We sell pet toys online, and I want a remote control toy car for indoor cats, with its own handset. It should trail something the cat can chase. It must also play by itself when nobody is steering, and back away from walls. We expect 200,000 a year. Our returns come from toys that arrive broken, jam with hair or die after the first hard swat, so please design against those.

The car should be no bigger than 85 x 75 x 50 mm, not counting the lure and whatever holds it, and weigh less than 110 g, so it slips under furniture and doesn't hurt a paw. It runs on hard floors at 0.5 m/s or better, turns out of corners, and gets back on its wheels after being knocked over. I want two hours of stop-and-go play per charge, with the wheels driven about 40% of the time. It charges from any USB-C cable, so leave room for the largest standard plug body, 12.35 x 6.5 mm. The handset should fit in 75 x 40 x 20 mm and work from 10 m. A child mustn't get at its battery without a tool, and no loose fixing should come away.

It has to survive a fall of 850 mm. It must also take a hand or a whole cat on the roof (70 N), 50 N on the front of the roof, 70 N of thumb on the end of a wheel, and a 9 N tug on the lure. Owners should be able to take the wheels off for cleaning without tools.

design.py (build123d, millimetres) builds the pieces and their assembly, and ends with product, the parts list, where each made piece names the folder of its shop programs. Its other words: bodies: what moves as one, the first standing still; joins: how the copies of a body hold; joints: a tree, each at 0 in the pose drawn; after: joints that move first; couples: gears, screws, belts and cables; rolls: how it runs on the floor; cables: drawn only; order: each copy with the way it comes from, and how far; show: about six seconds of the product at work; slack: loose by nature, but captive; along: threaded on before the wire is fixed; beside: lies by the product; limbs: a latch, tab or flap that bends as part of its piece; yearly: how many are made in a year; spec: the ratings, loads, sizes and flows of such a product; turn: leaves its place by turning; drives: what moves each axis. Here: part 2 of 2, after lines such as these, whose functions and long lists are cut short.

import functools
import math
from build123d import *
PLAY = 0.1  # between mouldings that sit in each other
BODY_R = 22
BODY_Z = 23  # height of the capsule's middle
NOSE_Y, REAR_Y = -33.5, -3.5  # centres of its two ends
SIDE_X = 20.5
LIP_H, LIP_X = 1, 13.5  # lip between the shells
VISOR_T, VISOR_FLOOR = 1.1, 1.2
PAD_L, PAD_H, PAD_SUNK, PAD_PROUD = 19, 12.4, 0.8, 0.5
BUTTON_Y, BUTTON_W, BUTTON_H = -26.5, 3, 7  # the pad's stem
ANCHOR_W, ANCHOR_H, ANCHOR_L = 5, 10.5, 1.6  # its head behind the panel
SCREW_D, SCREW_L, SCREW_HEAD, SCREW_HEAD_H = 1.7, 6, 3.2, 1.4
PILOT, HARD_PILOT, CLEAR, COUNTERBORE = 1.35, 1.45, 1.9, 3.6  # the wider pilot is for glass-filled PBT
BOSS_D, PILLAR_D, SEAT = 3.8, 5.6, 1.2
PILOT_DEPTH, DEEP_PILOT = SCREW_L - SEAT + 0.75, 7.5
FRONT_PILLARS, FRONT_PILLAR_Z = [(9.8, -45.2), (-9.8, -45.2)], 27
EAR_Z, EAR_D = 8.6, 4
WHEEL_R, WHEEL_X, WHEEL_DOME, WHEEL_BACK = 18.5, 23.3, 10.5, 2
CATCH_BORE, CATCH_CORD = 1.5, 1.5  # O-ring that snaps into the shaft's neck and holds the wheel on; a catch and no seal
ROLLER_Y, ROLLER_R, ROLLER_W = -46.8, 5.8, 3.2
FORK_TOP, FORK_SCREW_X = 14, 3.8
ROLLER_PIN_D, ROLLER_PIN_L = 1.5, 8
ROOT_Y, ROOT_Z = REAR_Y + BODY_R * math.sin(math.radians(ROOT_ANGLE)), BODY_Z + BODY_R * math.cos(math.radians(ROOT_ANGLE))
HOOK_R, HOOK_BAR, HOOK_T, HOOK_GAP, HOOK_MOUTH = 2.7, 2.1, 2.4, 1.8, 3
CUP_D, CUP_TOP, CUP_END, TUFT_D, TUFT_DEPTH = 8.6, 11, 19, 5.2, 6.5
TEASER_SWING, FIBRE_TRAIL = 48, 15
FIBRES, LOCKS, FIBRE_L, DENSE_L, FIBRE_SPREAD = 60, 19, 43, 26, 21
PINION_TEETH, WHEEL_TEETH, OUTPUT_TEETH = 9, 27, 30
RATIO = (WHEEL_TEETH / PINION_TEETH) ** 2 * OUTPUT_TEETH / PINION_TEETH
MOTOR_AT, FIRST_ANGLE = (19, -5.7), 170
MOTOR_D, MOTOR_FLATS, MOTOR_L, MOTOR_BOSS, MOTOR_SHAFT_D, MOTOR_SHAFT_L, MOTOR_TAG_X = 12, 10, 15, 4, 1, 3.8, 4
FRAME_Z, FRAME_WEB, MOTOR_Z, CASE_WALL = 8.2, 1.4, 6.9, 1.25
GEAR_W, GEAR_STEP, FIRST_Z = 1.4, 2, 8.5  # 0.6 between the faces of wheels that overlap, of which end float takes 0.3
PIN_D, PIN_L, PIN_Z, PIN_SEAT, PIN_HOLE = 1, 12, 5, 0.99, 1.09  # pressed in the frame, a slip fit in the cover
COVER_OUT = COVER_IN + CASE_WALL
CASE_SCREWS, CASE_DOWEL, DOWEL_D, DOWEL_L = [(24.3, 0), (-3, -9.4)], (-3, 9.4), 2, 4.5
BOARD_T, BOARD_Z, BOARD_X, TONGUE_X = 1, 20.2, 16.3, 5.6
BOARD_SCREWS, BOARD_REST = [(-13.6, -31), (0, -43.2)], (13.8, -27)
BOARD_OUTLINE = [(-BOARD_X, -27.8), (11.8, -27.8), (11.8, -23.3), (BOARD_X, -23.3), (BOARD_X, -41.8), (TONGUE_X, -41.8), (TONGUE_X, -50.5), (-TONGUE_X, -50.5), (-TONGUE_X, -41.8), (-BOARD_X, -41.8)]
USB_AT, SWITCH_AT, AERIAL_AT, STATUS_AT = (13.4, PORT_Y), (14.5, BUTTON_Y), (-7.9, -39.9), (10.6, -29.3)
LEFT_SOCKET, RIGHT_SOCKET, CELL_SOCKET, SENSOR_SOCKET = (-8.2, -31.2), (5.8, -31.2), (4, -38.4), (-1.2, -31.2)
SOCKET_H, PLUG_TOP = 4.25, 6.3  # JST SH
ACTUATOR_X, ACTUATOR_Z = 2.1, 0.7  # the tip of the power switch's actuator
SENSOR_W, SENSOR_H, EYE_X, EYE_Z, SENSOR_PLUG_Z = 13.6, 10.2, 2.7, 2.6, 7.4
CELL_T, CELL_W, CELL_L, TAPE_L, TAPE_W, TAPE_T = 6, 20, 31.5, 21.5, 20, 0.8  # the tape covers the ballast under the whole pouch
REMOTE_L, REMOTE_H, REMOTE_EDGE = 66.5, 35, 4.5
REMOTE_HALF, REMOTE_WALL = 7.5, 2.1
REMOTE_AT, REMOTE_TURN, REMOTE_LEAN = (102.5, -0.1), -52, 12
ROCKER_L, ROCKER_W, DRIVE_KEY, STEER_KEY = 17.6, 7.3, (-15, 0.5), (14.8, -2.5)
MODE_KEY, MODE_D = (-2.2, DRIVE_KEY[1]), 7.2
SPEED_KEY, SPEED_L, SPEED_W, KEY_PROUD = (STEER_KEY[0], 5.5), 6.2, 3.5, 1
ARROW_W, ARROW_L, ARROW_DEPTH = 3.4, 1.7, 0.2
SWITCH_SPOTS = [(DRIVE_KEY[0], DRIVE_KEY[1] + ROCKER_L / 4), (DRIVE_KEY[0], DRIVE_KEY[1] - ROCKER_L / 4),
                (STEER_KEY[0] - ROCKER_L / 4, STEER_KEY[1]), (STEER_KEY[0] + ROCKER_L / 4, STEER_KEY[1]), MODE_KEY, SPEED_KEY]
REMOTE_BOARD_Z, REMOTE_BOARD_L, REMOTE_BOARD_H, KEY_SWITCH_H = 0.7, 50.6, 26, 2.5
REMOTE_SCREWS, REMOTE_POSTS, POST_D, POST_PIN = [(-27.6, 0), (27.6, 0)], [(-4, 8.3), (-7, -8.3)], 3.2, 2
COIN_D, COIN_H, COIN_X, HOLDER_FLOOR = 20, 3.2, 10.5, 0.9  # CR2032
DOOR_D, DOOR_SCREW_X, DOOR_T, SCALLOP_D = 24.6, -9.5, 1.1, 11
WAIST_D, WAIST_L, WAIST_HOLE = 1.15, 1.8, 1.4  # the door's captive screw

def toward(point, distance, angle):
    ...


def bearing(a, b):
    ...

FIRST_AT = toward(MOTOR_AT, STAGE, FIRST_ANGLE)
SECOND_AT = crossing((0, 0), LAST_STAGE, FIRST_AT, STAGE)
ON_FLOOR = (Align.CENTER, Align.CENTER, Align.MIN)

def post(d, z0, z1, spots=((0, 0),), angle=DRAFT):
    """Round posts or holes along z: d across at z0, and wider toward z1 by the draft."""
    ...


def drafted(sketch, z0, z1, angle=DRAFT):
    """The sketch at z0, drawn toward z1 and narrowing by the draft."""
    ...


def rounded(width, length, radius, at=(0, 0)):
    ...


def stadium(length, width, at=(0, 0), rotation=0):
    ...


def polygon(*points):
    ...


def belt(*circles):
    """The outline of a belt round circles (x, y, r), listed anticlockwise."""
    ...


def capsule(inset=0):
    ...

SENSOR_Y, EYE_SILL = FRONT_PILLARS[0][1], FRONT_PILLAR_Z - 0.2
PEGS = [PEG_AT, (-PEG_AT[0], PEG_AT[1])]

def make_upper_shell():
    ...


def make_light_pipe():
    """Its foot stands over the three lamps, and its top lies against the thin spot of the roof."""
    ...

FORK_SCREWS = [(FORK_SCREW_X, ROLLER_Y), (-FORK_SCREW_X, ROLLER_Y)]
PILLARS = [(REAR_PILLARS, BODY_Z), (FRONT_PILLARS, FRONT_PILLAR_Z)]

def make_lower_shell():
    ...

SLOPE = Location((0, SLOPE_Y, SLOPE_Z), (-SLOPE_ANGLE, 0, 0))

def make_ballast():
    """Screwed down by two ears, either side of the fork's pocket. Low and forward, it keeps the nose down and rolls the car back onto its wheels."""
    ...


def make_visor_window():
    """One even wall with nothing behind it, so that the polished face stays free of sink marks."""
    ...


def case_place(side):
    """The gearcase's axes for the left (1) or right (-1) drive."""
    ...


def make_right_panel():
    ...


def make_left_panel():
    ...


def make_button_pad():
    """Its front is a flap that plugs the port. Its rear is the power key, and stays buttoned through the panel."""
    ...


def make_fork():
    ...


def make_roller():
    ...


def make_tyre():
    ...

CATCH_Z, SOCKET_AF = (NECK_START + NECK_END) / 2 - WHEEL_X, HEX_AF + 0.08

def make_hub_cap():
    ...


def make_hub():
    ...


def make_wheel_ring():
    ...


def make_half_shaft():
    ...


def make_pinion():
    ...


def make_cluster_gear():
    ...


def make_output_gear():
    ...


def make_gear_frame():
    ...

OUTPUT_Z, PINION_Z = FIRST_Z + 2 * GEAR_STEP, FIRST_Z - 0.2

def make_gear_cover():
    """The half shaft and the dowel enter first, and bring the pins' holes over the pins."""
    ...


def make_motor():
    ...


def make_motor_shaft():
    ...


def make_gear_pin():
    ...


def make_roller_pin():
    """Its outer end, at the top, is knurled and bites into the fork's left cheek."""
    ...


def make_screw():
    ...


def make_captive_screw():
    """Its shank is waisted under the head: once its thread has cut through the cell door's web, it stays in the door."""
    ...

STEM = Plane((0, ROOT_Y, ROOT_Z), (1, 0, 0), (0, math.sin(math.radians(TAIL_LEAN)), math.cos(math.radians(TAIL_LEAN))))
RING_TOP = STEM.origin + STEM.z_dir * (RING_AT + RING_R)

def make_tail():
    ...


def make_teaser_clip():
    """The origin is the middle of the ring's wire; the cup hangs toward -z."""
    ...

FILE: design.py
def make_tassel():
    """A bound tuft of iridescent fibres that fan out toward -z: one mass where they lie close, single at their tips."""
    slope, trail = math.tan(math.radians(FIBRE_SPREAD)), math.tan(math.radians(FIBRE_TRAIL))

    def ring(z, r):
        points = [(*toward((0, z * trail), r * (1 - k % 2 * (0.05 + 0.012 * (k * 5 % 7))), 180 * k / LOCKS), -z) for k in range(2 * LOCKS)]
        return Face(Wire([Edge.make_spline(points, periodic=True, parameters=list(range(2 * LOCKS + 1)))]))

    with BuildPart() as tassel:
        loft([ring(DENSE_L + 8, TUFT_D), ring(DENSE_L, TUFT_D / 2 - 0.2 + DENSE_L * slope), ring(0.3, TUFT_D / 2 - 0.2)], ruled=True)
        add(post(TUFT_D, TUFT_DEPTH, -0.5, angle=0))
        fibres = []
        for k in range(FIBRES):
            out, turn = math.sqrt((k + 0.5) / FIBRES), 137.5 * k
            way = Vector(*toward((0, trail), 1.15 * slope * out, turn), -1).normalized()
            fibres.append(Solid.make_cone(0.65, 0.3, FIBRE_L * (1 - 0.02 * (k * 7 % 11)) - DENSE_L / 2, Plane(way * DENSE_L / 2, z_dir=way)))
        add(fibres)
    return tassel.part


# ---------------------------------------------------------------- electrics


def make_main_board():
    with BuildPart() as board:
        with BuildSketch() as outline:
            add(polygon(*BOARD_OUTLINE))
            fillet(outline.vertices(), 1)
            with Locations(*BOARD_SCREWS):
                Circle(CLEAR / 2, mode=Mode.SUBTRACT)
        extrude(amount=BOARD_T)
    return board.part


def make_sensor_board():
    with BuildPart() as board:
        extrude(rounded(SENSOR_W, SENSOR_H, 0.5, (0, SENSOR_H / 2)), BOARD_T)
    return board.part


def lamp():
    with BuildPart() as led:
        Cylinder(1.9, 1, align=ON_FLOOR)
        Cylinder(1.5, 3.7, align=ON_FLOOR)
        with Locations((0, 0, 3.7)):
            Sphere(1.5)
    return led.part


def make_infrared_emitter():
    return lamp()


def make_infrared_receiver():
    return lamp()


SENSOR = Plane((0, SENSOR_Y + BOARD_T / 2, FRONT_PILLAR_Z), (1, 0, 0), (0, -1, 0))
EYES = [(EYE_X, EYE_Z), (-EYE_X, EYE_Z)]


def make_sensor_baffle():
    """Black sleeves that reach from the board to the visor, so that the receiver sees only what comes back from outside."""
    with BuildPart() as baffle:
        add(drafted(stadium(2 * EYE_X + 5.1, 5.1, (0, EYE_Z)), BOARD_T + PLAY, 10, 0))
        add(post(2.7, BOARD_T, 10, EYES, 0), mode=Mode.SUBTRACT)
        add(post(3.9, BOARD_T, BOARD_T + 1, EYES, 0), mode=Mode.SUBTRACT)
        add(SENSOR.location.inverse() * capsule(VISOR_T + PLAY), mode=Mode.INTERSECT)
    return baffle.part


def socket(poles):
    with BuildPart() as body:
        with Locations((0, 0.45)):
            Box(poles + 2, 2.9, SOCKET_H, align=ON_FLOOR)
        add(plug(poles, -0.04), mode=Mode.SUBTRACT)
    return body.part


def plug(poles, grow=0):
    with BuildPart() as body:
        with Locations((0, 0.3, 1.3)):
            Box(poles + 0.9 + grow, 1.7 + grow, PLUG_TOP - 1.3, align=ON_FLOOR)
        with Locations((0, 1.3, 1.3)):  # key
            Box(0.8, 0.4, SOCKET_H - 1.3, align=ON_FLOOR)
        with Locations((0, 0.3, SOCKET_H)):  # grip
            Box(poles + 2, 2.4, PLUG_TOP - SOCKET_H, align=ON_FLOOR)
    return body.part


def make_two_pole_socket():
    return socket(2)


def make_two_pole_plug():
    return plug(2)


def make_three_pole_socket():
    return socket(3)


def make_three_pole_plug():
    return plug(3)


def make_four_pole_socket():
    return socket(4)


def make_four_pole_plug():
    return plug(4)


def make_usb_socket():
    """USB Type-C receptacle, 8.94 x 3.26, with its mouth toward +x."""
    with BuildPart() as usb:
        with BuildSketch(Plane.YZ.offset(-3.4)):
            add(rounded(8.94, 3.26, 1.2, (0, 1.63)))
        extrude(amount=6.8)
        with BuildSketch(Plane.YZ.offset(3.4)):
            add(rounded(8.34, 2.56, 1.1, (0, 1.63)))
            add(rounded(6.7, 0.7, 0.1, (0, 1.63)), mode=Mode.SUBTRACT)
        extrude(amount=-6.2, mode=Mode.SUBTRACT)
    return usb.part


def make_power_switch():
    with BuildPart() as switch:
        Box(2.9, 3.5, 1.35, align=ON_FLOOR)
        with Locations((ACTUATOR_X, 0, ACTUATOR_Z)):
            Box(0.7, 1.7, 1.1, align=(Align.MAX, Align.CENTER, Align.CENTER))
    return switch.part


def make_cell():
    """Pouch cell 602030, with its protection board toward +x."""
    with BuildPart() as cell:
        with Locations((-2.25, 0, 0)):
            Box(CELL_L - 4.5, CELL_W, CELL_T, align=ON_FLOOR)
        fillet(cell.edges().filter_by(Axis.X), 0.3 * CELL_T)
        fillet(cell.faces().sort_by(Axis.X)[0].edges(), 0.12 * CELL_T)
        with Locations((CELL_L / 2 - 2.25, 0, CELL_T / 2)):
            Box(4.5, CELL_W - 1.5, 3.6)
    return cell.part


def make_cell_tape():
    with BuildPart() as tape:
        extrude(rounded(TAPE_L, TAPE_W, 1), TAPE_T)
    return tape.part


# ---------------------------------------------------------------- handset

REMOTE_IN, REMOTE_BOARD_TOP = REMOTE_HALF - REMOTE_WALL, REMOTE_BOARD_Z + BOARD_T


def remote_half(way, inset=0):
    """The front (1) or back (-1) of the case, solid. The back's side slants, so that the handset stands on its edge."""
    with BuildPart() as half:
        add(drafted(stadium(REMOTE_L - 2 * inset, REMOTE_H - 2 * inset), 0, way * (REMOTE_HALF - inset), 2 if way > 0 else REMOTE_LEAN))
        fillet(half.faces().sort_by(Axis.Z)[-1 if way > 0 else 0].edges(), (REMOTE_EDGE if way > 0 else 2.4) - inset)
    return half.part


def key_outlines(grow):
    with BuildSketch() as keys:
        add(stadium(ROCKER_L + 2 * grow, ROCKER_W + 2 * grow, DRIVE_KEY, 90))
        add(stadium(ROCKER_L + 2 * grow, ROCKER_W + 2 * grow, STEER_KEY))
        add(stadium(SPEED_L + 2 * grow, SPEED_W + 2 * grow, SPEED_KEY))
        with Locations(MODE_KEY):
            Circle(MODE_D / 2 + grow)
    return keys.sketch


def remote_rim(inset):
    return stadium(REMOTE_L - 2 * inset, REMOTE_H - 2 * inset)


def make_remote_front():
    with BuildPart() as front:
        add(remote_half(1))
        add(remote_half(1, REMOTE_WALL), mode=Mode.SUBTRACT)
        add(drafted(remote_rim(0.9), 0, LIP_H + PLAY), mode=Mode.SUBTRACT)
        add(post(POST_PIN - 0.2, REMOTE_BOARD_Z - 1, REMOTE_BOARD_TOP, REMOTE_POSTS, 0))  # these locate the board, and the back holds it on them
        chamfer(front.edges().group_by(Axis.Z)[0], 0.3)
        add(post(POST_D, REMOTE_BOARD_TOP, REMOTE_IN + 0.3, REMOTE_POSTS))
        add(post(BOSS_D, 0, REMOTE_IN + 0.3, REMOTE_SCREWS))
        add(post(PILOT, 0, PILOT_DEPTH, REMOTE_SCREWS, 0), mode=Mode.SUBTRACT)
        add([drafted(key, REMOTE_IN, REMOTE_HALF) for key in key_outlines(0.2).faces()], mode=Mode.SUBTRACT)
    return front.part


def door_plate(play):
    """The cell door's flange and plug, cut straight at the end that has the tongue."""
    with BuildPart() as plate:
        add(drafted(belt((COIN_X, 0, DOOR_D / 2 + play), (DOOR_SCREW_X, 0, 4.2 + play)), -REMOTE_HALF, DOOR_T - REMOTE_HALF, 0))
        add(post(DOOR_D - 2.2 + 2 * play, -REMOTE_HALF, -REMOTE_IN, [(COIN_X, 0)], 0))
        add(post(PILLAR_D + 2 * play, -REMOTE_HALF, DOOR_SEAT + DOOR_T, [(DOOR_SCREW_X, 0)], 0))
        split(bisect_by=Plane.YZ.offset(DOOR_END + 2 * play), keep=Keep.BOTTOM)
    return plate.part


DOOR_END = COIN_X + COIN_D / 2 + 0.4
DOOR_SEAT = SCREW_HEAD_H + PLAY - REMOTE_HALF  # where the door's screw bears
DOOR_BOSS_Z = REMOTE_BOARD_Z - 1.5  # clear of the radio chip


def back_openings():
    """The cell door's recess, a scallop under it that lets a fingertip to the cell's edge, and the wells of the screws."""
    with BuildPart() as openings:
        add(door_plate(PLAY))
        add(post(SCALLOP_D, -REMOTE_HALF, -REMOTE_IN, [(COIN_X - COIN_D / 2, 0)], 0))
        add(post(PILOT, -REMOTE_HALF, DOOR_BOSS_Z, [(DOOR_SCREW_X, 0)], 0))
        add(post(COUNTERBORE, -SEAT, -REMOTE_HALF, REMOTE_SCREWS))
        add(post(CLEAR, -SEAT, 0, REMOTE_SCREWS, 0))
    return openings.part


def make_remote_back():
    with BuildPart() as pillars:  # they run into the end walls
        add([drafted(stadium(PILLAR_D + 4, PILLAR_D + 0.1, (x + math.copysign(2, x), y)), -REMOTE_HALF, 0) for x, y in REMOTE_SCREWS])
        add(remote_half(-1, 1.5), mode=Mode.INTERSECT)
    with BuildPart() as back:
        add(remote_half(-1))
        add(remote_half(-1, REMOTE_WALL), mode=Mode.SUBTRACT)
        with BuildSketch():
            add(remote_rim(1))
            add(remote_rim(REMOTE_WALL), mode=Mode.SUBTRACT)
        extrude(amount=LIP_H)
        add(pillars.part)
        add(post(PILLAR_D + 2.2, DOOR_SEAT + DOOR_T + 1, -REMOTE_IN - 0.3, [(DOOR_SCREW_X, 0)]))
        add(post(BOSS_D, DOOR_BOSS_Z, -REMOTE_IN, [(DOOR_SCREW_X, 0)]))
        add(post(2, REMOTE_BOARD_Z, -REMOTE_IN - 0.3, REMOTE_RESTS))
        add(back_openings(), mode=Mode.SUBTRACT)
    return back.part


REMOTE_RESTS = [(-22.5, 0), (-5, 6), (-5, -6), (21.5, 9), (21.5, -9)]  # posts that carry the board under the keys


def make_cell_door():
    """. A tongue hooks under the case at one end and a captive screw holds the other; as it is undone, its thread lifts the door."""
    with BuildPart() as door:
        add(door_plate(0))
        add(drafted(rounded(3, 6, 0.5, (DOOR_END - 0.2, 0)), -REMOTE_IN, DOOR_T - REMOTE_IN, 0))
        add(post(COUNTERBORE, -REMOTE_HALF, DOOR_SEAT, [(DOOR_SCREW_X, 0)], 0), mode=Mode.SUBTRACT)
        add(post(WAIST_HOLE, -REMOTE_HALF, 0, [(DOOR_SCREW_X, 0)], 0), mode=Mode.SUBTRACT)
    return door.part


MAT_L, MAT_H, MAT_R, MAT_X, MAT_T = 48, 24.4, 6, 1, 0.8


def make_keypad():
    """Six keys on one mat, whose rim stands on the board."""
    under = REMOTE_IN - MAT_T
    with BuildPart() as keys:
        add([drafted(key, REMOTE_IN, REMOTE_HALF + KEY_PROUD, 1) for key in key_outlines(0).faces()])
        fillet(keys.edges().group_by(Axis.Z)[-1], 0.5)
        with Locations((*DRIVE_KEY, REMOTE_HALF + KEY_PROUD), Location((*STEER_KEY, REMOTE_HALF + KEY_PROUD), (0, 0, 90))):
            Box(ROCKER_W + 1, 0.5, 1.4, mode=Mode.SUBTRACT)  # each rocker is two keys
        with BuildSketch(Plane.XY.offset(REMOTE_HALF + KEY_PROUD)):  # sunk arrowheads that a thumb feels
            with Locations(*[Location(spot, turn) for spot, turn in zip(SWITCH_SPOTS, (90, -90, 180, 0))]):
                add(polygon((ARROW_L / 2, 0), (-ARROW_L / 2, ARROW_W / 2), (-ARROW_L / 2, -ARROW_W / 2)))
        extrude(amount=-ARROW_DEPTH, mode=Mode.SUBTRACT)
    with BuildPart() as mat:
        add(drafted(rounded(MAT_L, MAT_H, MAT_R, (MAT_X, 0)), REMOTE_IN, REMOTE_BOARD_TOP, 0))
        add(drafted(rounded(MAT_L - 2, MAT_H - 2, MAT_R - 1, (MAT_X, 0)), REMOTE_BOARD_TOP, under, 0), mode=Mode.SUBTRACT)
        add(post(2.4, REMOTE_BOARD_TOP + KEY_SWITCH_H + PLAY, under, SWITCH_SPOTS))
        add(post(POST_D - 0.4, under, REMOTE_IN, REMOTE_POSTS, 0), mode=Mode.SUBTRACT)  # grips the front's two posts
        add(keys.part)
    return mat.part


def make_remote_board():
    with BuildPart() as board:
        with BuildSketch():
            add(rounded(REMOTE_BOARD_L, REMOTE_BOARD_H, 6))
            with Locations(REMOTE_POSTS[0]):
                Circle(POST_PIN / 2, mode=Mode.SUBTRACT)
            add(stadium(POST_PIN + 0.8, POST_PIN + 0.2, REMOTE_POSTS[1], bearing(*REMOTE_POSTS)), mode=Mode.SUBTRACT)
        extrude(amount=BOARD_T)
    return board.part


def make_key_switch():
    with BuildPart() as switch:
        Box(4.2, 3.2, KEY_SWITCH_H - 0.8, align=ON_FLOOR)
        Cylinder(1, KEY_SWITCH_H, align=ON_FLOOR)
    return switch.part


def make_cell_holder():
    r, top = COIN_D / 2 + 0.05, HOLDER_FLOOR + COIN_H
    with BuildPart() as holder:
        with BuildSketch(Plane.XZ):  # the wall ends in a lip that snaps over the cell
            add(polygon((0, 0), (r + 0.9, 0), (r + 0.9, top + 0.5), (r, top + 0.5), (r - 0.4, top + 0.15), (r - 0.4, top + 0.02), (r, top - 0.1), (r, HOLDER_FLOOR), (0, HOLDER_FLOOR)))
        revolve(axis=Axis.Z)
        with Locations((0, 0, HOLDER_FLOOR)):  # four springy fingers are left, with room for a fingernail between them
            Box(9, 2 * COIN_D, COIN_H + 1, align=ON_FLOOR, mode=Mode.SUBTRACT)
            Box(2 * COIN_D, 15, COIN_H + 1, align=ON_FLOOR, mode=Mode.SUBTRACT)
    return holder.part


def make_coin_cell():
    """CR2032: the small minus pole on z = 0, the can above it."""
    with BuildPart() as cell:
        with Locations((0, 0, 0.3)):
            Cylinder(COIN_D / 2, COIN_H - 0.3, align=ON_FLOOR)
        fillet(cell.edges().filter_by(GeomType.CIRCLE), 0.4)
        Cylinder(8.8, 0.3, align=ON_FLOOR)
    return cell.part


# ---------------------------------------------------------------- places


def meshed(turn, teeth, at, mate_teeth, mate_at):
    """How far the mate is turned when it meshes with a gear that is turned so far."""
    line = bearing(at, mate_at)
    return line + 180 + 180 / mate_teeth - (turn - line) * teeth / mate_teeth


SECOND_TURN = meshed(0, OUTPUT_TEETH, (0, 0), PINION_TEETH, SECOND_AT)
FIRST_TURN = meshed(SECOND_TURN, WHEEL_TEETH, SECOND_AT, PINION_TEETH, FIRST_AT)
PINION_TURN = meshed(FIRST_TURN, WHEEL_TEETH, FIRST_AT, PINION_TEETH, MOTOR_AT)
SIDES = LEFT, RIGHT = case_place(1), case_place(-1)
BOARD_TOP = BOARD_Z + BOARD_T
TWO_POLE = [Pos(*at, BOARD_TOP) for at in (LEFT_SOCKET, RIGHT_SOCKET)]
THREE_POLE = Pos(*CELL_SOCKET, BOARD_TOP)
FOUR_POLE = [Pos(*SENSOR_SOCKET, BOARD_TOP), SENSOR.location * Location((0, SENSOR_PLUG_Z, 0), (0, 180, 0))]
TAPE = SLOPE * Location((0, TAPE_L / 2, 0), (0, 0, 90))
CELL = SLOPE * Location((0, CELL_L / 2, TAPE_T), (0, 0, 90))
TEASER = Location(RING_TOP, (TEASER_SWING, 0, 0))
REMOTE = Location((*REMOTE_AT, 0), (0, 0, REMOTE_TURN)) * Rot(90 - REMOTE_LEAN, 0, 0) * Pos(0, REMOTE_H / 2, 0)
HOLDER = REMOTE * Location((COIN_X, 0, REMOTE_BOARD_Z), (180, 0, 0))
UPSIDE_DOWN = Rot(180, 0, 0)
SCREWS = [*[side * Pos(*at, FRAME_Z + SEAT) for side in SIDES for at in CASE_SCREWS],
          *[Pos(*at, FORK_TOP + SEAT) for at in FORK_SCREWS],
          *[Pos(*at, BOARD_TOP) for at in BOARD_SCREWS],
          *[Pos(*at, top - SEAT) * UPSIDE_DOWN for spots, top in PILLARS for at in spots],
          *[REMOTE * Pos(*at, -SEAT) * UPSIDE_DOWN for at in REMOTE_SCREWS],
          *[Pos(*at, EAR_Z + SEAT) for at in PEGS]]

if __name__ == "__main__":
    screw, motor, motor_shaft, pinion, cluster, pin = make_screw(), make_motor(), make_motor_shaft(), make_pinion(), make_cluster_gear(), make_gear_pin()
    cover, output_gear, half_shaft, hub, ring, hub_cap, tyre = make_gear_cover(), make_output_gear(), make_half_shaft(), make_hub(), make_wheel_ring(), make_hub_cap(), make_tyre()
    assembly = Compound(children=[
        make_lower_shell(),  # Lower shell-1
        make_upper_shell(),  # Upper shell-1
        make_visor_window(),  # Visor window-1
        make_left_panel(),  # Left panel-1
        make_right_panel(),  # Right panel-1
        make_button_pad(),  # Button pad-1
        make_light_pipe(),  # Light pipe-1
        make_ballast(),  # Ballast-1
        make_fork(),  # Fork-1
        Location((0, ROLLER_Y, ROLLER_R), (0, 90, 0)) * make_roller(),  # Roller-1
        Location((-ROLLER_PIN_L / 2, ROLLER_Y, ROLLER_R), (0, 90, 0)) * make_roller_pin(),  # Roller pin-1
        LEFT * make_gear_frame(),  # Gear frame-1
        *[side * cover for side in SIDES],  # Gear cover
        *[side * Pos(*MOTOR_AT, MOTOR_Z) * motor for side in SIDES],  # Motor
        *[side * Location((*MOTOR_AT, MOTOR_Z), (0, 0, PINION_TURN)) * motor_shaft for side in SIDES],  # Motor shaft
        *[side * Location((*MOTOR_AT, PINION_Z), (0, 0, PINION_TURN)) * pinion for side in SIDES],  # Pinion
        *[side * Location((*at, z), (0, 0, turn)) * cluster for side in SIDES for at, z, turn in ((FIRST_AT, FIRST_Z, FIRST_TURN), (SECOND_AT, FIRST_Z + GEAR_STEP, SECOND_TURN))],  # Cluster gear
        *[side * Pos(*at, PIN_Z) * pin for side in SIDES for at in (FIRST_AT, SECOND_AT)],  # Gear pin
        *[side * Pos(0, 0, OUTPUT_Z) * output_gear for side in SIDES],  # Output gear
        *[side * half_shaft for side in SIDES],  # Half shaft
        *[side * Pos(0, 0, WHEEL_X) * hub for side in SIDES],  # Hub
        *[side * Pos(0, 0, WHEEL_X + CATCH_Z) * ring for side in SIDES],  # Wheel ring
        *[side * Pos(0, 0, WHEEL_X) * hub_cap for side in SIDES],  # Hub cap
        *[side * Pos(0, 0, WHEEL_X) * tyre for side in SIDES],  # Tyre
        make_tail(),  # Tail-1
        TEASER * make_teaser_clip(),  # Teaser clip-1
        TEASER * Pos(0, 0, -CUP_END) * make_tassel(),  # Tassel-1
        TAPE * make_cell_tape(),  # Cell tape-1
        CELL * make_cell(),  # Cell-1
        Pos(0, 0, BOARD_Z) * make_main_board(),  # Main board-1
        Pos(*USB_AT, BOARD_TOP) * make_usb_socket(),  # USB socket-1
        Pos(*SWITCH_AT, BOARD_TOP) * make_power_switch(),  # Power switch-1
        *[place * make_two_pole_socket() for place in TWO_POLE],  # Two-pole socket
        *[place * make_two_pole_plug() for place in TWO_POLE],  # Two-pole plug
        THREE_POLE * make_three_pole_socket(),  # Three-pole socket-1
        THREE_POLE * make_three_pole_plug(),  # Three-pole plug-1
        *[place * make_four_pole_socket() for place in FOUR_POLE],  # Four-pole socket
        *[place * make_four_pole_plug() for place in FOUR_POLE],  # Four-pole plug
        SENSOR.location * make_sensor_board(),  # Sensor board-1
        SENSOR.location * Pos(*EYES[0], BOARD_T) * make_infrared_emitter(),  # Infrared emitter-1
        SENSOR.location * Pos(*EYES[1], BOARD_T) * make_infrared_receiver(),  # Infrared receiver-1
        SENSOR.location * make_sensor_baffle(),  # Sensor baffle-1
        REMOTE * make_remote_front(),  # Remote front-1
        REMOTE * make_remote_back(),  # Remote back-1
        REMOTE * make_cell_door(),  # Cell door-1
        REMOTE * make_keypad(),  # Keypad-1
        REMOTE * Pos(0, 0, REMOTE_BOARD_Z) * make_remote_board(),  # Remote board-1
        *[REMOTE * Pos(*at, REMOTE_BOARD_TOP) * make_key_switch() for at in SWITCH_SPOTS],  # Key switch
        HOLDER * make_cell_holder(),  # Cell holder-1
        HOLDER * Pos(0, 0, HOLDER_FLOOR) * make_coin_cell(),  # Coin cell-1
        REMOTE * Pos(DOOR_SCREW_X, 0, DOOR_SEAT) * UPSIDE_DOWN * make_captive_screw(),  # Captive screw-1
        *[place * screw for place in SCREWS],  # Screw
    ])


# ---------------------------------------------------------------- product


def at(place, x=0, y=0, z=0):
    return list((place * Pos(x, y, z)).position)


def way(place, x, y, z):
    return list((place * Pos(x, y, z)).position - place.position)


def copies(name, *numbers):
    return [f"{name}-{n}" for n in numbers]


def put(names, source=None, travel=30):
    return {"put": names if isinstance(names, list) else [names], **({"from": source, "travel": travel} if source else {})}


def made(folder, material, finish, **more):
    return {"folder": folder, "material": material, "finish": finish, **more}


def bought(name, material, finish, grams, **more):
    return {"bought": name, "material": material, "finish": finish, "grams": grams, **more}


def wire(colour, *through, d=0.7):
    return {"d": d, "finish": f"{colour} pvc", "through": [["frame", list(point), list(heading)] for point, heading in through]}


WHITE, GREY, ORANGE = "#f1f1f3 plastic", "#8e8e90 plastic", "#f4552b rubber"
UP, DOWN, AHEAD, BACK, PORT, STARBOARD = [0, 0, 1], [0, 0, -1], [0, -1, 0], [0, 1, 0], [1, 0, 0], [-1, 0, 0]
FACE, BEHIND = way(REMOTE, 0, 0, 1), way(REMOTE, 0, 0, -1)
DRIVES = [("left", 1, LEFT, PORT, STARBOARD), ("right", 2, RIGHT, STARBOARD, PORT)]
MOTOR = "brushed DC motor N20, 3.7 V, 14000 rpm, 0.45 A and 1 mN m at stall, 1 mm D-cut shaft, with 100 nF across its tags"
HANDSET = ["Remote front-1", "Remote back-1", "Cell door-1", "Keypad-1", "Remote board-1", "Cell holder-1", "Coin cell-1", *copies("Key switch", *range(1, 7)), *copies("Screw", 13, 14), "Captive screw-1"]

TAG_Z = MOTOR_Z - MOTOR_L - 2.2
FOLD_Y = BUTTON_Y - ANCHOR_W / 2 - PLAY

product = {
    "name": "Remote control cat toy car",
    "yearly": 200000,
    "pieces": {
        "Lower shell": made("lower_shell", "ABS", WHITE),
        "Upper shell": made("upper_shell", "ABS", WHITE),
        "Visor window": made("visor_window", "PC", "#08080a plastic"),  # dyed black, passes infrared
        "Left panel": made("left_panel", "ABS", GREY),
        "Right panel": made("right_panel", "ABS", GREY),
        "Button pad": made("button_pad", "silicone", ORANGE),  # 70 Shore A
        "Light pipe": made("light_pipe", "acrylic", "clear"),
        "Ballast": made("ballast", "zinc", "zinc"),
        "Fork": made("fork", "acetal (POM)", GREY),
        "Roller": made("roller", "acetal (POM)", GREY),
        "Gear frame": made("gear_frame", "PBT-GF30", "black plastic"),
        "Gear cover": made("gear_cover", "PBT-GF30", "black plastic"),
        "Pinion": made("pinion", "PA6", "#e8e2cf plastic"),
        "Cluster gear": made("cluster_gear", "acetal (POM)", "white plastic"),
        "Output gear": made("output_gear", "PA6", "#e8e2cf plastic"),
        "Roller pin": made("roller_pin", "cold-heading steel C10C", "nickel"),
        "Half shaft": made("half_shaft", "bolt steel 23MnB4", "nickel"),  # hardened and tempered to a yield of about 900 MPa
        "Hub": made("hub", "ABS", GREY),
        "Hub cap": made("hub_cap", "ABS", WHITE),
        "Tyre": made("tyre", "silicone", ORANGE),
        "Tail": made("tail", "TPU", "#8e8e90 rubber"),  # 95 Shore A, stiff enough to prop the overturned car
        "Teaser clip": made("teaser_clip", "PA6", GREY),
        "Sensor baffle": made("sensor_baffle", "silicone", "black rubber"),
        "Main board": made("main_board", "FR4", "green"),
        "Sensor board": made("sensor_board", "FR4", "green"),
        "Remote board": made("remote_board", "FR4", "green"),
        "Remote front": made("remote_front", "ABS", WHITE),
        "Remote back": made("remote_back", "ABS", WHITE),
        "Cell door": made("cell_door", "ABS", WHITE),
        "Keypad": made("keypad", "silicone", "#8e8e90 rubber"),
        "Screw": {"bought": f"TAPPING {SCREW_D}x{SCREW_L}"},
        "Captive screw": bought(f"captive thread-forming screw {SCREW_D} x {SCREW_L}, pan head, waisted shank", "steel", "zinc steel", 0.12,
                                threads=[{"male": True, "d": SCREW_D, "pitch": -0.6, "from": [0, 0, -WAIST_L], "to": [0, 0, -SCREW_L]}]),
        "Gear pin": {"bought": f"ISO2338 {PIN_D}x{PIN_L}"},
        "Wheel ring": {"bought": f"ORING {CATCH_BORE}x{CATCH_CORD}"},
        "Motor": bought(MOTOR, "steel", "zinc steel", 5.2),
        "Motor shaft": bought(MOTOR, "steel", "steel", 0.11),
        "Cell": bought("lithium polymer pouch cell 602030, 3.7 V, 0.3 Ah, 5 C, with protection board and 10 k thermistor, three leads", "foil pouch, lithium polymer", "silver foil", 7.7),
        "Cell tape": bought(f"double-sided foam tape {TAPE_L} x {TAPE_W} x {TAPE_T}", "foam", "black foam", 0.05),
        "Tassel": bought("tassel of iridescent polyester fibres, bound at one end", "polyester fibre", "#b5d8f2 plastic", 1.4),
        "USB socket": bought("USB Type-C socket, 6 pins, GCT USB4125", "stainless steel", "stainless steel", 0.5),
        "Power switch": bought("tactile switch 3.5 x 2.9, side push, 2.2 N, Panasonic EVQP7A", "pa6", "black plastic", 0.03),
        "Key switch": bought("tactile switch 4.2 x 3.2 x 2.5, surface mount, 1.6 N, C&K PTS810", "pa6", "black plastic", 0.04),
        "Two-pole socket": bought("connector socket JST SH BM02B-SRSS, 1 A", "pa6", "#efe8d8 plastic", 0.06),
        "Two-pole plug": bought("connector plug JST SH SHR-02V, 1 A", "pa6", "white plastic", 0.03),
        "Three-pole socket": bought("connector socket JST SH BM03B-SRSS, 1 A", "pa6", "#efe8d8 plastic", 0.07),
        "Three-pole plug": bought("connector plug JST SH SHR-03V, 1 A", "pa6", "white plastic", 0.04),
        "Four-pole socket": bought("connector socket JST SH BM04B-SRSS, 1 A", "pa6", "#efe8d8 plastic", 0.09),
        "Four-pole plug": bought("connector plug JST SH SHR-04V, 1 A", "pa6", "white plastic", 0.05),
        "Infrared emitter": bought("infrared LED 3 mm, 940 nm, 50 mA", "epoxy", "clear", 0.1),
        "Infrared receiver": bought("phototransistor 3 mm, 940 nm, with daylight filter", "epoxy", "black plastic", 0.1),
        "Cell holder": bought("coin cell holder for CR2032 with two spring contacts, surface mount", "pa6", "black plastic", 0.9),
        "Coin cell": bought("lithium coin cell CR2032, 3 V, 0.22 Ah", "nickel steel can with filling", "steel", 2.95),
    },
    "bodies": {
        "frame": ["Lower shell-1"],
        **{f"{name} wheel": [f"{piece}-{n}" for piece in ("Half shaft", "Output gear", "Hub", "Wheel ring", "Hub cap", "Tyre")] for name, n, *_ in DRIVES},
        **{f"{name} rotor": [f"Motor shaft-{n}", f"Pinion-{n}"] for name, n, *_ in DRIVES},
        **{f"{name} first gear": [f"Cluster gear-{2 * n - 1}"] for name, n, *_ in DRIVES},
        **{f"{name} second gear": [f"Cluster gear-{2 * n}"] for name, n, *_ in DRIVES},
        "roller": ["Roller-1"],
        "teaser": ["Teaser clip-1", "Tassel-1"],
    },
    "joins": [
        # The pinion is a light push fit: its flat carries the torque and the cover keeps it on. The output gear bites on a knurl.
        # Wheels and tail pull off by hand. The tyre is stretched over hub and cap, and its lip closes behind the flange
        *[[f"{a}-{n}", f"{b}-{n}", how] for n in (1, 2) for a, b, how in (("Pinion", "Motor shaft", "press"), ("Output gear", "Half shaft", "press"), ("Wheel ring", "Half shaft", "snap"),
                                                                          ("Hub cap", "Hub", "glue"), ("Tyre", "Hub", "snap"))],
        ["Roller pin-1", "Fork-1", "press"],  # on its knurl
        ["Tail-1", "Upper shell-1", "snap"],
        ["Tassel-1", "Teaser clip-1", "glue"],
        *[[part, "Gear frame-1", "press"] for part in (*copies("Gear pin", 1, 2, 3, 4), *copies("Motor", 1, 2))],
        ["Button pad-1", "Left panel-1", "snap"],
        ["Visor window-1", "Upper shell-1", "glue"],  # over the floor of its recess, clear of the sensor's window
        ["Light pipe-1", "Upper shell-1", "glue"],  # clear adhesive, which passes the light on
        ["Cell tape-1", "Ballast-1", "glue"],
        ["Cell-1", "Cell tape-1", "glue"],
        *[[part, "Main board-1", "solder"] for part in ("USB socket-1", "Power switch-1", "Four-pole socket-1", "Three-pole socket-1", *copies("Two-pole socket", 1, 2))],
        *[[part, "Sensor board-1", "solder"] for part in ("Four-pole socket-2", "Infrared emitter-1", "Infrared receiver-1")],
        *[[part, "Remote board-1", "solder"] for part in ("Cell holder-1", *copies("Key switch", *range(1, 7)))],
        # The plugs are keyed, hold by their friction lock and pull out by hand
        *[[f"{poles}-pole plug-{n}", f"{poles}-pole socket-{n}", "press"] for poles, count in (("Two", 2), ("Three", 1), ("Four", 2)) for n in range(1, count + 1)],
        ["Sensor baffle-1", "Infrared emitter-1", "press"],
        ["Keypad-1", "Remote front-1", "press"],
        ["Coin cell-1", "Cell holder-1", "snap"],
        *[[part, "Remote back-1", "glue"] for part in copies("Screw", 13, 14)],  # once they are driven, glue fills their wells over the heads
    ],
    "joints": [
        *[{"name": f"{name} {part}", "type": "hinge", "on": "frame", "moves": f"{name} {part}", "at": at(side, *spot, z), "axis": PORT} for name, _, side, *_ in DRIVES
          for part, spot, z in (("wheel", (0, 0), COVER_OUT), ("second gear", SECOND_AT, FIRST_Z + GEAR_STEP + 2), ("first gear", FIRST_AT, FIRST_Z + 2), ("rotor", MOTOR_AT, MOTOR_Z))],
        {"name": "roller", "type": "hinge", "on": "frame", "moves": "roller", "at": [0, ROLLER_Y, ROLLER_R], "axis": PORT},
        {"name": "teaser", "type": "ball", "on": "tail", "moves": "teaser", "at": list(RING_TOP), "axis": PORT, "slack": True},
    ],
    "couples": [{"follows": f"{name} {follows}", "drive": f"{name} {drive}", "ratio": -teeth / PINION_TEETH, "between": between} for name, n, *_ in DRIVES
                for follows, drive, teeth, between in (("second gear", "wheel", OUTPUT_TEETH, [f"Cluster gear-{2 * n}", f"Output gear-{n}"]),
                                                       ("first gear", "second gear", WHEEL_TEETH, [f"Cluster gear-{2 * n - 1}", f"Cluster gear-{2 * n}"]),
                                                       ("rotor", "first gear", WHEEL_TEETH, [f"Pinion-{n}", f"Cluster gear-{2 * n - 1}"]))],
    # 14000 rpm through 30:1 is 0.9 m/s without load. Three greased stages pass 73% of the motor's torque: 0.23 mN m for good, 1 mN m at stall.
    # The car's weight holds the nose down with 14 mN m, against 10 from both wheels at their rating. The controller ramps the motors up in 0.4 s, except to right the car.
    "drives": [{"joint": f"{name} wheel", "by": [f"Motor-{n}", f"Motor shaft-{n}"], "rated": 0.005, "peak": 0.021, "speed": 14000 / RATIO * 6} for name, n, *_ in DRIVES],
    "rolls": {"along": AHEAD, "wheels": [["left wheel", "Tyre-1"], ["right wheel", "Tyre-2"], ["roller", "Roller-1"]]},
    "limbs": [{"name": "tail", "of": "Tail-1", "box": [[-15, ROOT_Y - 5, ROOT_Z + 6], [15, ROOT_Y + 25, ROOT_Z + 60]], "at": list(STEM.origin + STEM.z_dir * 6.4), "axis": PORT,
               "range": [-60, 60], "after": {"teaser.turn": 85}},
              # To charge, the pad's flap is lifted at its notch and folded back; the bead on its rim keeps it shut.
              {"name": "port cover", "of": "Button pad-1", "box": [[BOARD_X, NOSE_Y - PAD_L, BODY_Z - PAD_H], [SIDE_X + 2, FOLD_Y, BODY_Z + PAD_H]],
               "at": [SIDE_X, FOLD_Y, BODY_Z], "axis": UP, "range": [0, 135]}],
    "beside": HANDSET,
    # Rails: USB-C 5 V, 0.3 A > charger > cell 3.7 V, 0.9 A with both motors stalled (J4, with its thermistor for the charger) > two H-bridges, and > regulator 3.3 V, 60 mA > radio controller, lamp and sensor.
    # Left motor: bridge U2 (1.8 A), 0.45 A, J2. Right motor: bridge U6, 0.45 A, J3. Infrared emitter and receiver: controller, four wires, J5.
    # Stall: both bridges return through the 0.1 ohm shunt R16, which the controller reads for each motor in turn. Over 0.3 A for 0.5 s it stops, rests 5 s and backs off; after three tries it sleeps.
    # Mean draw in stop-and-go play: two motors at 0.15 A for 40% of the time, sensor 30 mA pulsed at 10%, radio and lamp 20 mA. That is 0.14 A, 0.53 W, and 2 h from the cell.
    # Power key and accelerometer: on the main board; the key and a timer put the bridges to sleep. No brakes or encoders.
    # Handset: CR2032, 3 V, 8 mA in bursts > radio controller and six keys, all on its board.
    "cables": [
        *[wire(colour, (at(LEFT, MOTOR_AT[0] + k * MOTOR_TAG_X, MOTOR_AT[1], TAG_Z), STARBOARD), ((-13.8 + 0.5 * k, -18 - 3.5 * k, 32.5 + 1.7 * k), AHEAD),
               ((-11.4 - 0.3 * k, -27, 32.6 + 0.9 * k), (0.6, -0.75, -0.3)), (at(TWO_POLE[0], k / 2, 0.3, PLUG_TOP), DOWN)) for k, colour in ((1, "red"), (-1, "black"))],
        wire("red", (at(RIGHT, MOTOR_AT[0] + MOTOR_TAG_X, MOTOR_AT[1], TAG_Z), PORT), ((13.4, -23.6, 27.8), UP), ((10, -27.6, 32), (-0.7, -0.7, 0)), (at(TWO_POLE[1], 0.5, 0.3, PLUG_TOP), DOWN)),
        wire("black", (at(RIGHT, MOTOR_AT[0] - MOTOR_TAG_X, MOTOR_AT[1], TAG_Z), PORT), ((13.8, -19, 23), (0, -0.6, 0.8)), ((13.6, -22.4, 30), (-0.2, -0.4, 0.9)), ((9.6, -27.2, 33.4), (-0.7, -0.7, 0)),
             (at(TWO_POLE[1], -0.5, 0.3, PLUG_TOP), DOWN)),
        *[wire(colour, (at(CELL, CELL_L / 2 - 2.25 + 1.2 * k, CELL_W / 2 - 0.75, CELL_T / 2), STARBOARD), ((-13.4 - 0.9 * k, -12.5, 9.6), AHEAD), ((-13.6 - 0.9 * k, -21, 11.5), (0, -0.8, 0.6)), ((-13.6 - 0.9 * k, -26.2, 21), UP),
               ((-12.8 - 0.9 * k, -33, 30.6), AHEAD), ((-2, -37 - 0.9 * k, 30.6), PORT), (at(THREE_POLE, k, 0.3, PLUG_TOP), DOWN), d=0.8) for k, colour in ((1, "red"), (0, "yellow"), (-1, "black"))],
        *[wire(colour, (at(FOUR_POLE[0], k - 1.5, 0.3, PLUG_TOP), UP), (at(FOUR_POLE[0], k - 1.3, 1, 11), UP), (at(FOUR_POLE[0], k - 0.8, -2.4, 14.2), AHEAD),
               (at(FOUR_POLE[1], 1.5 - k, 0.3, PLUG_TOP), AHEAD)) for k, colour in enumerate(("red", "yellow", "blue", "black"))],
        wire("white", ((*AERIAL_AT, BOARD_TOP), UP), ((-7.9, -39.6, 32), UP), ((-8.5, -33, 40), BACK), ((-8.5, -24.5, 40.3), BACK)),  # quarter-wave aerial under the roof
    ],
    "order": [
        *[{"group": f"{name} shaft", "steps": [put(f"Half shaft-{n}"), put(f"Output gear-{n}", out)]} for name, n, _, out, _ in DRIVES],
        # The pad's head is wetted and buttoned through the loose panel, which is reached from both sides.
        {"group": "left panel", "steps": [put("Left panel-1"), put("Button pad-1", PORT)]},
        {"group": "roof", "steps": [put("Upper shell-1"), put("Light pipe-1", DOWN)]},
        # Each pinion is pressed on with its shaft's rear end on an anvil. The motors' leads are soldered on once their tags stand through the covers.
        {"group": "gearcase", "steps": [
            put("Gear frame-1"),
            *[put([f"Motor-{n}", f"Motor shaft-{n}"], inward) for _, n, _, _, inward in DRIVES],
            *[step for name, n, _, out, _ in DRIVES for step in (
                put(f"Pinion-{n}", out), put(copies("Gear pin", 2 * n - 1, 2 * n), out), put(f"Cluster gear-{2 * n - 1}", out), put(f"Cluster gear-{2 * n}", out), put(f"@{name} shaft", out),
                put(f"Gear cover-{n}", out), put(copies("Screw", 2 * n - 1, 2 * n), out), put("@left panel" if out == PORT else "Right panel-1", out))]]},
        {"group": "fork", "steps": [put("Fork-1"), put("Roller-1", DOWN), put("Roller pin-1", PORT)]},
        {"group": "main board", "steps": [put("Main board-1"), put(["USB socket-1", "Power switch-1", "Four-pole socket-1", "Three-pole socket-1", *copies("Two-pole socket", 1, 2)], UP)]},
        {"group": "sensor", "steps": [put("Sensor board-1"), put(["Infrared emitter-1", "Infrared receiver-1"], AHEAD), put("Four-pole socket-2", BACK), put("Four-pole plug-2", BACK)]},
        *[{"group": f"{name} wheel", "steps": [put(f"Hub-{n}"), put(f"Wheel ring-{n}", out), put(f"Hub cap-{n}", out), put(f"Tyre-{n}", out)]} for name, n, _, out, _ in DRIVES],
        {"group": "teaser", "steps": [put("Teaser clip-1"), put("Tassel-1", way(TEASER, 0, 0, -1))]},
        {"group": "remote board", "steps": [put("Remote board-1"), put(copies("Key switch", *range(1, 7)), FACE), put("Cell holder-1", BEHIND)]},
        put("Lower shell-1"), put("@fork", DOWN), put(copies("Screw", 5, 6), UP), put("Ballast-1", UP), put(copies("Screw", 15, 16), UP),
        put("Cell tape-1", UP), put("Cell-1", UP), put("@gearcase", UP, 45),
        put("@main board", UP), put(copies("Screw", 7, 8), UP), put(["Three-pole plug-1", *copies("Two-pole plug", 1, 2)], UP), put("@sensor", UP), put("Four-pole plug-1", UP),
        put("@roof", UP), put(copies("Screw", 9, 10, 11, 12), DOWN, 35), put("Sensor baffle-1", AHEAD), put("Visor window-1", UP),
        put("@left wheel", PORT), put("@right wheel", STARBOARD), put("Tail-1", UP),
        {"put": ["@teaser"], "path": [way(TEASER, 0, 0, HOOK_R + 0.1), way(TEASER, 0, 10, 0)]},
        {"group": "handset", "steps": [
            put("Remote front-1"), put("Keypad-1", BEHIND), put("@remote board", BEHIND), put("Remote back-1", BEHIND),
            put(copies("Screw", 13, 14), BEHIND), put("Coin cell-1", BEHIND),
            {"put": ["Cell door-1"], "turn": {"at": at(REMOTE, DOOR_END + 1.3, 0, -REMOTE_IN), "axis": way(REMOTE, 0, -1, 0), "angle": 6}, "path": [way(REMOTE, -1.6, 0, -0.17), way(REMOTE, 0, 0, -15)]},
            put("Captive screw-1", BEHIND)]},
        put("@handset", UP),
    ],
    "show": [{"light": True, "seconds": 0.5},
             {"move": {"roll": 130, "tail": -18, "teaser.turn": 20}, "seconds": 1.2},
             {"move": {"roll": 150, "tail": 20, "teaser.turn": -35}, "seconds": 0.5},
             {"move": {"roll": 40, "tail": 8, "teaser.turn": -45}, "seconds": 1.1},
             {"move": {"roll": 200, "tail": -20, "teaser.turn": 25}, "seconds": 1.3},
             {"move": {"roll": 0, "tail": 0, "teaser.turn": 0}, "seconds": 1.6}],
    "spec": {"grams": 95, "volts": 3.7, "watts": 0.55, "run_hours": 2, "drop_mm": 850,
             # a hand or a cat's whole weight on roof and visor, a thumb on a wheel, and a tug at the teaser
             "loads": [{"on": "Upper shell-1", "newtons": 70, "way": DOWN, "at": [0, -15, BODY_Z + BODY_R]}, {"on": "Visor window-1", "newtons": 50, "way": DOWN, "at": [0, -36, BODY_Z + BODY_R]},
                       {"on": "Hub cap-1", "newtons": 70, "way": STARBOARD, "at": [WHEEL_X + WHEEL_DOME, 0, WHEEL_R]},
                       {"on": "Teaser clip-1", "newtons": 9, "way": way(TEASER, 0, 0, -1), "at": at(TEASER, 0, 0, -CUP_END)}]},
}
